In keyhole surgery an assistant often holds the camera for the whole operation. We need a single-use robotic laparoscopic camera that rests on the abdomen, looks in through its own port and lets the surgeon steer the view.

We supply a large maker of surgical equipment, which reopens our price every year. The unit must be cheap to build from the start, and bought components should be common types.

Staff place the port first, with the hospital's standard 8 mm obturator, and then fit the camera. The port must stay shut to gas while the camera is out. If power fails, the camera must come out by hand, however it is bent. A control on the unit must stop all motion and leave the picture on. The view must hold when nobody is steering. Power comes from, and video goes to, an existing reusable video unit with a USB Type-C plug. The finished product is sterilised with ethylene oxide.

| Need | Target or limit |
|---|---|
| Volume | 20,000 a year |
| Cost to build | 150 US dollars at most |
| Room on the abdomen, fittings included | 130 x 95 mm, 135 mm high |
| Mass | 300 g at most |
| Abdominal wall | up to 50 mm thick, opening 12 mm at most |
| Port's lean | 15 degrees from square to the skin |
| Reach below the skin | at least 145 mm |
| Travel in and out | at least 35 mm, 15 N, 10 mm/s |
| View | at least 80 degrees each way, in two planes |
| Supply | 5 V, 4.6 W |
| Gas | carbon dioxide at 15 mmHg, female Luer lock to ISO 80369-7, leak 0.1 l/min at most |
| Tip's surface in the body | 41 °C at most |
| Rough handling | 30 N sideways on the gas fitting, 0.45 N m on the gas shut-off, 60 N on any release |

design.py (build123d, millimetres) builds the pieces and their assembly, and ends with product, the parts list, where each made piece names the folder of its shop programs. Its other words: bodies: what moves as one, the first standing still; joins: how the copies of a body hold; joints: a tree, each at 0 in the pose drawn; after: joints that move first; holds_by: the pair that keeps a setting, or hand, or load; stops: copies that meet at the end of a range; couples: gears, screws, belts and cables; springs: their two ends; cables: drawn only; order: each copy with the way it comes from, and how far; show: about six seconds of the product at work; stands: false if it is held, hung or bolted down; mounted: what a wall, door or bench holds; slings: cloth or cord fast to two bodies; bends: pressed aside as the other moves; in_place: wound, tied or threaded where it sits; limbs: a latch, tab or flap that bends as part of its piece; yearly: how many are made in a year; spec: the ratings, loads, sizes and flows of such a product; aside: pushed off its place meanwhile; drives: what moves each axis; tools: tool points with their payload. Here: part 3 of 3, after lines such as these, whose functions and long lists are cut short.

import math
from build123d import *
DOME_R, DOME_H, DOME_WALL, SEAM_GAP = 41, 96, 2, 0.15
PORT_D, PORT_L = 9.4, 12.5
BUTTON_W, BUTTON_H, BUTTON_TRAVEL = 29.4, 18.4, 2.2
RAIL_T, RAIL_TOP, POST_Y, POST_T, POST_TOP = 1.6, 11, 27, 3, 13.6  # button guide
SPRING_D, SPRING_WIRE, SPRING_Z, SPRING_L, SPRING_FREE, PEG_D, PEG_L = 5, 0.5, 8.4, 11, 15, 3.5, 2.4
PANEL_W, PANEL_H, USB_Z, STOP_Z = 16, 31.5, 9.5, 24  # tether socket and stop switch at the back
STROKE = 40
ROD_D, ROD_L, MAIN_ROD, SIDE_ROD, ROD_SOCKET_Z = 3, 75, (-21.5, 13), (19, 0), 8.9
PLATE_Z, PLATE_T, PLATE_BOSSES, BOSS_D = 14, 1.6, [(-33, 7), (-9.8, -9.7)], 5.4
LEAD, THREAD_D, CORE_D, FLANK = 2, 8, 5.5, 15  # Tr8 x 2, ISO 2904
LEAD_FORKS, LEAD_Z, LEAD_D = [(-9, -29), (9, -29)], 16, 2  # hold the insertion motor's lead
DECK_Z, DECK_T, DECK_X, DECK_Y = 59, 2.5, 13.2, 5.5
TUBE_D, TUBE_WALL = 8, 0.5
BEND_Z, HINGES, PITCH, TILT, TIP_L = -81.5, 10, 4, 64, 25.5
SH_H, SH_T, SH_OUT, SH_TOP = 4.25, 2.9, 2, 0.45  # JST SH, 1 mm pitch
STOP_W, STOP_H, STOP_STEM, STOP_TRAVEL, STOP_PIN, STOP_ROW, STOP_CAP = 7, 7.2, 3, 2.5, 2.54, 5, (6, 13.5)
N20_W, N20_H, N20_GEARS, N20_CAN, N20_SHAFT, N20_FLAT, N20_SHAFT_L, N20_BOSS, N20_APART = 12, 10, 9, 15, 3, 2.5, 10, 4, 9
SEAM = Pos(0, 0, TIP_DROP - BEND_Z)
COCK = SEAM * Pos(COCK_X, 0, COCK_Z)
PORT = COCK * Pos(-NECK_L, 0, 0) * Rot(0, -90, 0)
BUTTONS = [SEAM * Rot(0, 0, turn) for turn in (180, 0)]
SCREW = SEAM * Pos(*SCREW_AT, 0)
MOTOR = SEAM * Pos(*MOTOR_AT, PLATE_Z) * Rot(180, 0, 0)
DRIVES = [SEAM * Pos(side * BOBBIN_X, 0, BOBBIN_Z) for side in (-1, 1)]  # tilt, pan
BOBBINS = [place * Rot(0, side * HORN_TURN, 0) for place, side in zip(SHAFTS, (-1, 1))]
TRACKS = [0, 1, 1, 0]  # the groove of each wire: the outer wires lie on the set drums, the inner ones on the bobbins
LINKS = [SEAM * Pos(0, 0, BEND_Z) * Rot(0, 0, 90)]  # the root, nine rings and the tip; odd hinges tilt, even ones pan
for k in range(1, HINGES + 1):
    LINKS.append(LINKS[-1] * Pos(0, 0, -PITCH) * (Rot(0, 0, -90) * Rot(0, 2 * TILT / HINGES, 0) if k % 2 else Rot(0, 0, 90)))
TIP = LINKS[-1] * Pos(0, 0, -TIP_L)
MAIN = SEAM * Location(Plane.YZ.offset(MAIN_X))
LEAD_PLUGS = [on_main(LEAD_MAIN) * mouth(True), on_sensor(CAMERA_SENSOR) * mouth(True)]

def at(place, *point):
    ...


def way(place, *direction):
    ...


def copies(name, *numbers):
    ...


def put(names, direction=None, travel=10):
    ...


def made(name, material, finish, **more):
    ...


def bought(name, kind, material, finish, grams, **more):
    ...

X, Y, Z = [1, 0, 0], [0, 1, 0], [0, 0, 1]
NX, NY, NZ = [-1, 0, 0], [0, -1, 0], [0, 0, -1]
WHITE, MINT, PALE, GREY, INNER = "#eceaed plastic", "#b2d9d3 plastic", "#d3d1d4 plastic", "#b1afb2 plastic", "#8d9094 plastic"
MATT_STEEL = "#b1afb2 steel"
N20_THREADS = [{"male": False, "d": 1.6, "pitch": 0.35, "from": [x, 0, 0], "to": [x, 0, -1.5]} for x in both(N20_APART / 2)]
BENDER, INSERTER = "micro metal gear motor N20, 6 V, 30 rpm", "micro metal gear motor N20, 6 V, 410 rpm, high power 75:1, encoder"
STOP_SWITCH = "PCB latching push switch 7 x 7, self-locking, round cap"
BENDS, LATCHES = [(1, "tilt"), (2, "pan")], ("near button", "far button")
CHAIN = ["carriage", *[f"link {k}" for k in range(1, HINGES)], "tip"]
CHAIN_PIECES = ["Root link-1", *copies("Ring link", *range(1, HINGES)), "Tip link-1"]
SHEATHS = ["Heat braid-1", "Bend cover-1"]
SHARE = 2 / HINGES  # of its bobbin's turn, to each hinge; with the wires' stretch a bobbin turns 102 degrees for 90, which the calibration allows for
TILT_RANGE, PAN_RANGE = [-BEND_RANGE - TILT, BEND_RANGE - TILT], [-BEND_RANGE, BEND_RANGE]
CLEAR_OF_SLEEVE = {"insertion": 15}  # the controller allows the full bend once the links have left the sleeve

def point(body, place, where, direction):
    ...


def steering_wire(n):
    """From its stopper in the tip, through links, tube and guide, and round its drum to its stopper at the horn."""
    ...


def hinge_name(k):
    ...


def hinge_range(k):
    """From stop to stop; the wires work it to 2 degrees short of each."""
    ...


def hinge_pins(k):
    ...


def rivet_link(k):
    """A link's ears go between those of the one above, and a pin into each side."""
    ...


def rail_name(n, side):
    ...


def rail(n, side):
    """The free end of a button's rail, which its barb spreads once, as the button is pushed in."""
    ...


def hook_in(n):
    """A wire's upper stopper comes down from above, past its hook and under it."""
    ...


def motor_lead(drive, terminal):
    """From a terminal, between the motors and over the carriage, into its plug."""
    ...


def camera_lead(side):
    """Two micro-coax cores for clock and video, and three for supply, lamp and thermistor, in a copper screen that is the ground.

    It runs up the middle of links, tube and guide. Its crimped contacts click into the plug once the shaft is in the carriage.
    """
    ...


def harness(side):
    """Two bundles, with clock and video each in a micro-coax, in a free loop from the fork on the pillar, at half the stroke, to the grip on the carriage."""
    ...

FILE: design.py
def insertion_lead(side):
    """The motor's two cores and the encoder's four, through both forks to the board on the motor's back."""
    off = side * LEAD_D / 4
    path = [point("housing", LEAD_PLUGS[0], (-1.5 * side, 0, SH_OUT), Z), point("housing", SEAM, (19, -29.5 + off, LEAD_Z), NX)]
    path += [point("housing", SEAM, (x, y + off, LEAD_Z), NX) for x, y in LEAD_FORKS[::-1]]
    path += [point("housing", SEAM, (-18, -29 + off, 25), Z), point("housing", SEAM, (-19 + 2 * side, -28.5, 33), Z), point("housing", MOTOR, (2 * side, N20_H / 2, -N20_GEARS - N20_CAN - 2.5), NY)]
    return {"d": LEAD_D / 2, "finish": "grey plastic", "through": path}


product = {
    "name": "Single-use robotic laparoscopic camera",
    "yearly": 20000,

    "pieces": {
        **made("Base", "PC", MINT), **made("Base lid", "PC", MINT), **made("Tube seal", "silicone", "#5b8fc9 rubber"), **made("Seal retainer", "PC", PALE),
        **made("Gasket", "foam", "dark grey foam"), **made("Sleeve", "PC", PALE), **made("Gas duct", "PC", PALE),
        **made("Stopcock body", "PC", MINT), **made("Stopcock plug", "PC", MINT), **made("Plug seal", "silicone", "#5b8fc9 rubber"), **made("Stopcock lever", "PC", MINT), **made("Luer port", "PC", "clear"),
        **made("Dome", "PC-ABS", WHITE), **made("Latch button", "PC-ABS", GREY), **made("Latch spring", "stainless steel 304", "steel"), **made("Rear panel", "PC-ABS", WHITE), **made("Panel seal", "silicone", "#c0281e rubber"),
        **made("Chassis", "PC-ABS", INNER), **made("Motor plate", "PC-ABS", INNER), **made("Bridge", "PC-ABS", INNER),
        **made("Gear", "acetal (POM)", "white plastic"), **made("Lead screw", "stainless steel 303", "steel"), **made("Half nut", "acetal (POM)", "white plastic"),
        **made("Carriage", "PBT-GF30", "#50565c plastic"), **made("Journal plate", "PC-ABS", "#50565c plastic"), **made("Wire guide", "acetal (POM)", "white plastic"),
        **made("Bobbin", "stainless steel 316", MATT_STEEL), **made("Set drum", "stainless steel 316", MATT_STEEL), **made("Clutch hub", "stainless steel 316", MATT_STEEL),
        **made("Main board", "FR4", "green"), **made("Sensor board", "FR4", "green"), **made("Harness grip", "PC-ABS", "#50565c plastic"),
        **made("Root link", "stainless steel 420", MATT_STEEL), **made("Ring link", "stainless steel 420", MATT_STEEL), **made("Tip link", "stainless steel 420", MATT_STEEL),
        **made("Link pin", "stainless steel 304", "steel", set=True), **made("Inner tube", "aluminium 6061-T6", "#b1afb2 anodised aluminium"), **made("Lead grommet", "silicone", "#5b8fc9 rubber"),
        **made("Bend cover", "TPU", GREY, flexible=True), **made("Tip shell", "aluminium 6061-T6", "#0b0a0c anodised aluminium"),
        **bought("Heat braid", "tubular webbing braided of tinned copper wire, 7 x 0.3, 24 x 10 x 0.15, 4.2 mm2", "copper wire fabric", "tin", 2.7, flexible=True),
        **bought("Duckbill", "trocar duckbill valve for instruments to 8 mm, flange 16, silicone", "silicone", "#5b8fc9 rubber", 0.3),
        **bought("Tolerance ring", "tolerance ring 4 x 5 x 3, stainless, greased, slips at 0.12 N m", "stainless spring steel 301", "steel", 0.06, flexible=True),
        **bought("Insertion motor", INSERTER, "steel", "zinc steel", 10.5, threads=N20_THREADS), **bought("Insertion motor shaft", INSERTER, "steel", "steel", 1.5),
        **bought("Bending motor", BENDER, "steel", "zinc steel", 8.5, threads=N20_THREADS), **bought("Bending motor shaft", BENDER, "steel", "steel", 1.5),
        **bought("Guide rod", "ground shaft 3 h7 x 75, stainless, greased", "stainless steel 420", "steel", 4.1),
        **bought("Bush", "flanged plain bush 3 x 4.5 x 5, flange 7.5, plastic", "filled pa6 with solid lubricant", "dark grey plastic", 0.09),
        **bought("Wire stopper", "crimp stop sleeve 1.4 x 2 for 0.36 wire rope, stainless", "stainless steel 304", "steel", 0.023),
        **bought("Window", "glass ring window 6.4 x 2.4 x 0.4", "glass", "clear", 0.03), **bought("Lens window", "glass window 1.6 x 0.3, anti-reflection, anti-fog", "glass", "clear", 0.002),
        **bought("Camera module", "endoscope camera module 4.8 mm, potted in thermal epoxy, with thermistor, 720 x 720, 120 degree lens, 3.3 V 25 mA", "FR4", "black plastic", 0.5),
        **bought("LED", "white chip-scale lighting LED 1.1 x 1.1, 2.7 V 150 mA, 200 lm/W at 20 mA", "epoxy", "#3a3828 plastic", 0.002),
        **bought("Tether socket", "USB Type-C receptacle, sealed, upright, 10 high, 5 V 3 A", "stainless steel 304", "steel", 0.9),
        **bought("Stop switch", STOP_SWITCH, "pa66", "black plastic", 0.62), **bought("Stop button", STOP_SWITCH, "pom", "red plastic", 0.2),
        **bought("Harness socket", "JST SH socket, 15 ways, side entry, 1 A", "pa66", "ivory plastic", 0.2), **bought("Carriage socket", "JST SH socket, 15 ways, top entry, 1 A", "pa66", "ivory plastic", 0.2),
        **bought("Lead socket", "JST SH socket, 6 ways, side entry, 1 A", "pa66", "ivory plastic", 0.1), **bought("Motor socket", "JST SH socket, 2 ways, side entry, 1 A", "pa66", "ivory plastic", 0.05),
        **bought("Harness plug", "JST SH plug, 15 ways, 1 A", "pbt", "white plastic", 0.15), **bought("Lead plug", "JST SH plug, 6 ways, 1 A", "pbt", "white plastic", 0.08), **bought("Motor plug", "JST SH plug, 2 ways, 1 A", "pbt", "white plastic", 0.03),
        "Magnet": {"bought": "MAGNET 4x2"}, "Angle magnet": {"bought": "MAGNET 6x2"},  # the second is magnetised across its diameter
        "Set screw": {"bought": "ISO4026 M1.6x2"},  # with a drop of thread lock
        "Clip": {"bought": "DIN6799 2.3"}, "Thrust washer": {"bought": "NYLON M3"},
        "Motor screw": {"bought": "ISO7045 M1.6x3"},  # with a nylon locking patch; the gearboxes take 1.5 of thread at most
        "Frame screw": {"bought": "TAPPING 2.2x9.5"}, "Board screw": {"bought": "TAPPING 2.2x16"},
    },
    "bodies": {
        "housing": ["Base-1"],
        "carriage": ["Carriage-1", "Journal plate-1", "Sensor board-1", "Harness grip-1", "Carriage socket-1", "Harness plug-2", "Lead socket-2", "Lead plug-2", "Magnet-1", "Wire guide-1", "Inner tube-1", "Root link-1",
                     *copies("Bush", 3, 4), *copies("Motor screw", 3, 4, 5, 6), *[c for name in ("Half nut", "Bending motor", "Board screw", "Motor socket", "Motor plug") for c in copies(name, 1, 2)]],
        "lead screw": ["Lead screw-1", "Gear-2", "Clip-1"],
        "insertion rotor": ["Insertion motor shaft-1", "Gear-1"],
        **{f"{axis} bobbin": [*[f"{name}-{n}" for name in ("Bobbin", "Set drum", "Set screw", "Angle magnet", "Tolerance ring", "Clutch hub", "Bending motor shaft")], *copies("Wire stopper", 2 * n - 1, 2 * n)] for n, axis in BENDS},
        **{CHAIN[k]: [CHAIN_PIECES[k], *hinge_pins(k)] for k in range(1, HINGES)},
        "tip": ["Tip link-1", *hinge_pins(HINGES), "Lead grommet-1", *SHEATHS, "Tip shell-1", "Window-1", "Lens window-1", "Camera module-1", *copies("LED", 1, 2), *copies("Wire stopper", 5, 6, 7, 8)],
        "stopcock": ["Stopcock plug-1", "Plug seal-1", "Stopcock lever-1"],
        "near button": ["Latch button-1"], "far button": ["Latch button-2"], "stop button": ["Stop button-1"],
    },
    "joins": [
        ["Sleeve-1", "Base-1", "glue"], ["Gas duct-1", "Base-1", "glue"], ["Base lid-1", "Base-1", "glue"], ["Seal retainer-1", "Base lid-1", "glue"], ["Gasket-1", "Chassis-1", "glue"],
        ["Stopcock body-1", "Gas duct-1", "glue"], ["Stopcock body-1", "Base-1", "glue"], ["Luer port-1", "Stopcock body-1", "glue"], ["Stopcock lever-1", "Stopcock plug-1", "glue"], ["Plug seal-1", "Stopcock plug-1", "press"],
        ["Dome-1", "Chassis-1", "snap"], ["Panel seal-1", "Rear panel-1", "press"],
        ["Gear-1", "Insertion motor shaft-1", "press"], ["Gear-2", "Lead screw-1", "press"], ["Clip-1", "Lead screw-1", "snap"],
        ["Bush-1", "Motor plate-1", "glue"], ["Bush-2", "Bridge-1", "glue"], ["Bush-3", "Carriage-1", "glue"], ["Bush-4", "Carriage-1", "glue"],
        *[[f"{a}-{n}", f"{b}-{n}", how] for a, b, how in (("Clutch hub", "Bending motor shaft", "glue"), ("Tolerance ring", "Clutch hub", "press"), ("Angle magnet", "Bobbin", "glue")) for n in (1, 2)],
        *[[f"Wire stopper-{n + 1}", f"{('Set drum', 'Bobbin')[track]}-{n // 2 + 1}", "glue"] for n, track in enumerate(TRACKS)],
        *[[f"Tolerance ring-{n}", f"Bobbin-{n}", "press"] for n in (1, 2)],  # the slip clutch: this fit holds in all work, and turns only under overload
        # Plugs hold in their sockets by friction locks, and come out by hand
        *[[f"{kind} plug-{n}", f"{kind} socket-{n}", "press"] for kind in ("Lead", "Motor") for n in (1, 2)],
        ["Harness plug-1", "Harness socket-1", "press"], ["Harness plug-2", "Carriage socket-1", "press"],
        *[[c, "Main board-1", "solder"] for c in ("Tether socket-1", "Stop switch-1", "Harness socket-1", "Lead socket-1")],
        *[[c, "Sensor board-1", "solder"] for c in ("Carriage socket-1", "Lead socket-2", "Motor socket-1", "Motor socket-2")],
        ["Magnet-1", "Carriage-1", "glue"], ["Inner tube-1", "Carriage-1", "glue"], ["Root link-1", "Inner tube-1", "glue"],
        *[[sheath, end, "glue"] for sheath in SHEATHS for end in ("Root link-1", "Tip shell-1")],
        *[[c, CHAIN_PIECES[k], "stake"] for k in range(1, HINGES + 1) for c in hinge_pins(k)],
        ["Lens window-1", "Camera module-1", "glue"], ["Window-1", "Camera module-1", "glue"],
        ["Lead grommet-1", "Tip link-1", "press"], ["Tip shell-1", "Tip link-1", "glue"], ["Window-1", "Tip shell-1", "glue"], ["Camera module-1", "Tip shell-1", "glue"], *[[c, "Camera module-1", "solder"] for c in copies("LED", 1, 2)],
    ],
    "joints": [
        {"name": "insertion", "type": "slide", "on": "housing", "moves": "carriage", "at": at(SEAM, *MAIN_ROD, DECK_Z), "axis": NZ, "range": [0, STROKE]},
        {"name": "tilt", "type": "hinge", "on": "carriage", "moves": "tilt bobbin", "at": at(DRIVES[0], 0, 0, 0), "axis": Y, "range": TILT_RANGE, "after": CLEAR_OF_SLEEVE},
        {"name": "pan", "type": "hinge", "on": "carriage", "moves": "pan bobbin", "at": at(DRIVES[1], 0, 0, 0), "axis": Y, "range": PAN_RANGE, "after": CLEAR_OF_SLEEVE},
        *[{"name": hinge_name(k), "type": "hinge", "on": CHAIN[k - 1], "moves": CHAIN[k], "at": at(LINKS[k], 0, 0, 0), "axis": way(LINKS[k], 0, 1 if k % 2 else -1, 0),
           "range": hinge_range(k)} for k in range(1, HINGES + 1)],
        {"name": "lead screw", "type": "hinge", "on": "housing", "moves": "lead screw", "at": at(SCREW, 0, 0, PLATE_Z), "axis": Z},
        {"name": "insertion rotor", "type": "hinge", "on": "housing", "moves": "insertion rotor", "at": at(MOTOR, 0, 0, 0), "axis": Z},
        {"name": "stopcock", "type": "hinge", "on": "housing", "moves": "stopcock", "at": at(COCK, 0, 0, 0), "axis": Y, "range": [0, 90], "holds_by": ["Plug seal-1", "Stopcock body-1"]},
        *[{"name": name, "type": "slide", "on": "housing", "moves": name, "at": at(place, 0, DOME_R, SPRING_Z), "axis": way(place, *NY), "range": [0, BUTTON_TRAVEL]} for name, place in zip(LATCHES, BUTTONS)],
        {"name": "stop button", "type": "slide", "on": "housing", "moves": "stop button", "at": at(MAIN, 0, STOP_Z, STOP_CAP[1]), "axis": NX, "range": [0, STOP_TRAVEL]},
    ],
    "stops": [
        *[{"joint": "stopcock", "at": end, "between": [wing, "Stopcock body-1"]} for end in (0, 90) for wing in ("Stopcock plug-1", "Stopcock lever-1")],
        *[{"joint": LATCHES[n - 1], "at": 0, "between": [rail_name(n, side), "Chassis-1"]} for n in (1, 2) for side in (-1, 1)],
        *[{"joint": LATCHES[n - 1], "at": BUTTON_TRAVEL, "between": [f"Latch button-{n}", "Chassis-1"]} for n in (1, 2)],
        *[{"joint": hinge_name(k), "at": end, "between": CHAIN_PIECES[k - 1:k + 1]} for k in range(1, HINGES + 1) for end in hinge_range(k)],
    ],
    "couples": [
        {"follows": "lead screw", "drive": "insertion", "ratio": 360 / LEAD, "between": ["Lead screw-1", "Half nut-1"]},
        {"follows": "insertion rotor", "drive": "lead screw", "ratio": -1, "between": ["Gear-1", "Gear-2"]},
        *[{"follows": f"{axis} hinge {n}", "drive": axis, "ratio": SHARE, "cable": True} for axis in ("tilt", "pan") for n in range(1, HINGES // 2 + 1)],
    ],
    # Bending: 0.06 N m pull a wire with 22 N; cover, braid, friction and camera ask 0.05 at full bend. The bridge's 0.18 A give 0.09 N m, or 33 N.
    "drives": [
        {"joint": "insertion", "by": ["Insertion motor-1", "Insertion motor shaft-1"], "rated": 15, "peak": 25, "speed": 10},
        {"joint": "tilt", "by": ["Bending motor-1", "Bending motor shaft-1"], "rated": 0.06, "peak": 0.09, "speed": 90},
        {"joint": "pan", "by": ["Bending motor-2", "Bending motor shaft-2"], "rated": 0.06, "peak": 0.09, "speed": 90},
    ],
    "tools": [{"on": "Tip shell-1", "at": at(TIP, 0, 0, 0), "payload_kg": 0.004}],
    "limbs": [rail(n, side) for n in (1, 2) for side in (-1, 1)],
    "slings": [[sheath, "carriage", "tip"] for sheath in SHEATHS],
    "bends": [[sheath, c] for sheath in SHEATHS for c in CHAIN_PIECES[1:]],
    "springs": [{"copy": f"Latch spring-{n + 1}", "from": ["housing", at(place, 0, POST_Y, SPRING_Z)], "to": [name, at(place, 0, POST_Y + SPRING_L, SPRING_Z)]} for n, (name, place) in enumerate(zip(LATCHES, BUTTONS))],
    # Supply: 5 V, 4.6 W at most, isolated, from the reusable video unit, through the tether socket and a 1.25 A fuse on the main board.
    #   +5V, 0.04 A: both LEDs (22 lm, 2800 lx at 50 mm), through Q3 and 56 ohms on the main board, so a fault in the lamp gets 0.11 W at most.
    #     Shell, braid, root link and tube shed the tip's heat at 34 K/W in still gas: the camera's 0.083 W give 2.8 K, and the lamp's 0.048 W give 1.6 K.
    #     Full light is thus 41.4 C in a 37 C abdomen; by the tip's thermistor the controller holds 41 C, which leaves 16 lm.
    #   +3V3, 0.085 A, from U1: controller, calibration memory, home sensor (on the main board, facing Magnet-1), encoder, both angle sensors and the crossover U8.
    #     The video has the tether's shielded pair to itself, on both rows. Clock and commands take the sideband cores; the controller reads on CC2
    #     which way up the plug is, and has U8 cross them over.
    #   CAMERA, 3.3 V, 0.025 A: from +3V3 through the load switch U9 (0.02 V lost), on a core of its own. U9 latches off at 50 to 100 mA,
    #     and the controller opens it if the tip passes 41 C with the lamp off.
    #   VMOT, 5 V, through Q1, which starts softly. All three motors stalled would take 0.81 A; the controller holds them together to 0.7 A. The stop button opens Q1, so the drives are cut and the video stays on.
    #   Tilt and pan motors: both bridges of U3, by the harness and two leads each; their angle sensors face the bobbins' magnets on the sensor board.
    #   Insertion motor and its encoder: one bridge of U4, by their own two leads. There are no brakes and no fan.
    "cables": [
        *[steering_wire(n) for n in range(4)],
        *[motor_lead(drive, terminal) for drive in (0, 1) for terminal in (-1, 1)],
        *[lead(side) for lead in (camera_lead, harness, insertion_lead) for side in (-1, 1)],
    ],
    "order": [
        {"group": "carriage", "steps": [
            put("Carriage-1"), put("Bush-3", NZ), put("Bush-4", Z), put("Magnet-1", X),
            *[put([f"Bending motor-{n}", f"Bending motor shaft-{n}"], NY, 15) for n in (1, 2)], put(copies("Motor screw", 3, 4, 5, 6), Y)]},
        {"group": "drives", "steps": [
            put("Motor plate-1"), put("Bush-1", Z), put(["Insertion motor-1", "Insertion motor shaft-1"], Z, 15), put(copies("Motor screw", 1, 2), NZ), put("Gear-1", NZ),
            put("Lead screw-1", Z, 15), put("Thrust washer-1", NZ), put("Clip-1", NX), put("Gear-2", NZ),
            put("Half nut-1", Y), put("Half nut-2", NY), put("@carriage", X, 25)]},
        put("Chassis-1"), put("Gasket-1", NZ), put("@drives", Z, 80), put(copies("Frame screw", 1, 2), NZ, 12), put(copies("Guide rod", 1, 2), Z, 80),
        {"group": "main board", "steps": [put("Main board-1"), put("Tether socket-1", X), put(["Stop switch-1", "Stop button-1"], X), put(["Harness socket-1", "Lead socket-1"], NX)]},
        put("@main board", Z, 70), put("Harness plug-1", Y, 6), put("Lead plug-1", NY, 6),
        {"group": "rear panel", "steps": [put("Rear panel-1"), put("Panel seal-1", NX)]}, put("@rear panel", X),
        *[put(f"{name}-{n}", direction, 20) for n, direction in ((1, NY), (2, Y)) for name in ("Latch spring", "Latch button")],
        {"group": "trocar", "steps": [
            put("Base-1"), put("Sleeve-1", NZ, 15), put("Base lid-1", Z, 15), put("Duckbill-1", Z, 15), put("Tube seal-1", Z), put("Seal retainer-1", Z),
            {"group": "plug", "steps": [put("Stopcock plug-1"), put("Plug seal-1", Y, 15)]},
            # The duct goes over the tenon, and both go onto the base before their adhesive sets, so that the two mortises line up
            {"group": "stopcock", "steps": [put("Stopcock body-1"), put("@plug", NY, 20), put("Stopcock lever-1", Y), put("Luer port-1", NX), put("Gas duct-1", X)]}, put("@stopcock", NX)]},
        # The model's tip is bent and cannot pass the sleeve, so the trocar stands here; in production it clicks on last, over a straight tip
        put("@trocar", NZ, 15) | {"aside": {name: [0, y, 0] for n, y in ((1, 2), (2, -2)) for name in (f"Latch button-{n}", rail_name(n, -1), rail_name(n, 1))}},
        # The shaft is built straight on the bench, and tested there for steering, video and leaks. Wires and camera lead go through the open
        # links first; tube and guide slide over their ends, and the upper stoppers are crimped on at gauged lengths. The braid is pushed wide to pass the tip's rim,
        # drawn tight and bonded; the cover is blown up and drawn on last.
        {"group": "shaft", "steps": [
            put("Root link-1"), *[step for k in range(1, HINGES + 1) for step in rivet_link(k)],
            put(copies("Wire stopper", 5, 6, 7, 8), way(TIP, *NZ), 6), put("Lead grommet-1", way(TIP, *NZ)),
            {"group": "camera", "steps": [put("Camera module-1"), put(copies("LED", 1, 2), way(TIP, *NZ)), put("Tip shell-1", way(TIP, *NZ), 25), put(["Window-1", "Lens window-1"], way(TIP, *NZ))]},
            put("@camera", way(TIP, *NZ), 25), put("Inner tube-1", Z), put("Wire guide-1", Z), *[{"put": [sheath], "in_place": "threaded"} for sheath in SHEATHS]]},
        put("@shaft", NZ, 147),
        *[step for n in (1, 2) for step in (
            {"group": f"bobbin {n}", "steps": [put(f"Clutch hub-{n}"), put(f"Set drum-{n}", Y), put(f"Bobbin-{n}", Y), put(f"Tolerance ring-{n}", Y), put(f"Angle magnet-{n}", Y)]}, put(f"@bobbin {n}", Y, 15))],
        put("Journal plate-1", Y),
        *[hook_in(n) for n in range(4)],
        *[put(f"Set screw-{n + 1}", way(place, *Z), 4) for n, place in enumerate(BOBBINS)],  # once the wires are tensioned
        {"group": "sensor board", "steps": [put("Sensor board-1"), put(["Carriage socket-1", "Lead socket-2", *copies("Motor socket", 1, 2)], Y)]},
        {"put": ["@sensor board"], "path": [[0, 4, 0], [0, 0, 25]]}, put("Harness plug-2", Y), put("Harness grip-1", Y), put(copies("Board screw", 1, 2), Y, 20),
        {"group": "bridge", "steps": [put("Bridge-1"), put("Bush-2", NZ)]}, put("@bridge", Z, 15), put(copies("Frame screw", 3, 4, 5), Z),
        put(["Lead plug-2", *copies("Motor plug", 1, 2)], Z),
        put("Dome-1", Z, 100),
    ],
    "show": [
        {"light": True, "seconds": 0.3}, {"move": {"insertion": 35}, "seconds": 1.8},
        {"move": {"tilt": 20}, "seconds": 0.6}, {"move": {"tilt": -25}, "seconds": 0.9},
        {"move": {"tilt": 0, "pan": 25}, "seconds": 0.7}, {"move": {"pan": -25}, "seconds": 0.9},
        {"move": {"pan": 0, "insertion": 0}, "seconds": 2},
    ],
    "stands": False,
    "mounted": ["Base-1"],  # it is not bolted down: it lies on the abdominal wall, which grips the sleeve
    "spec": {
        "grams": 255,
        "volts": 5, "watts": 4.6,
        "loads": [{"joint": "insertion", "newtons": 15}, {"joint": "near button", "newtons": 60}, {"joint": "stopcock", "newton_metres": 0.45},
                  {"on": "Luer port-1", "newtons": 30, "way": Y, "at": at(PORT, 0, 0, PORT_L)}],
        "flows": [{"of": "carbon dioxide", "bar": 0.02, "in": at(PORT, 0, 0, PORT_L - 2), "out": at(SEAM, TUBE_D / 2 + 0.25, 0, BEND_Z - 3), "open": {"stopcock": 0}, "shut": {"stopcock": 90}, "bore": 0.4}],
    },
}
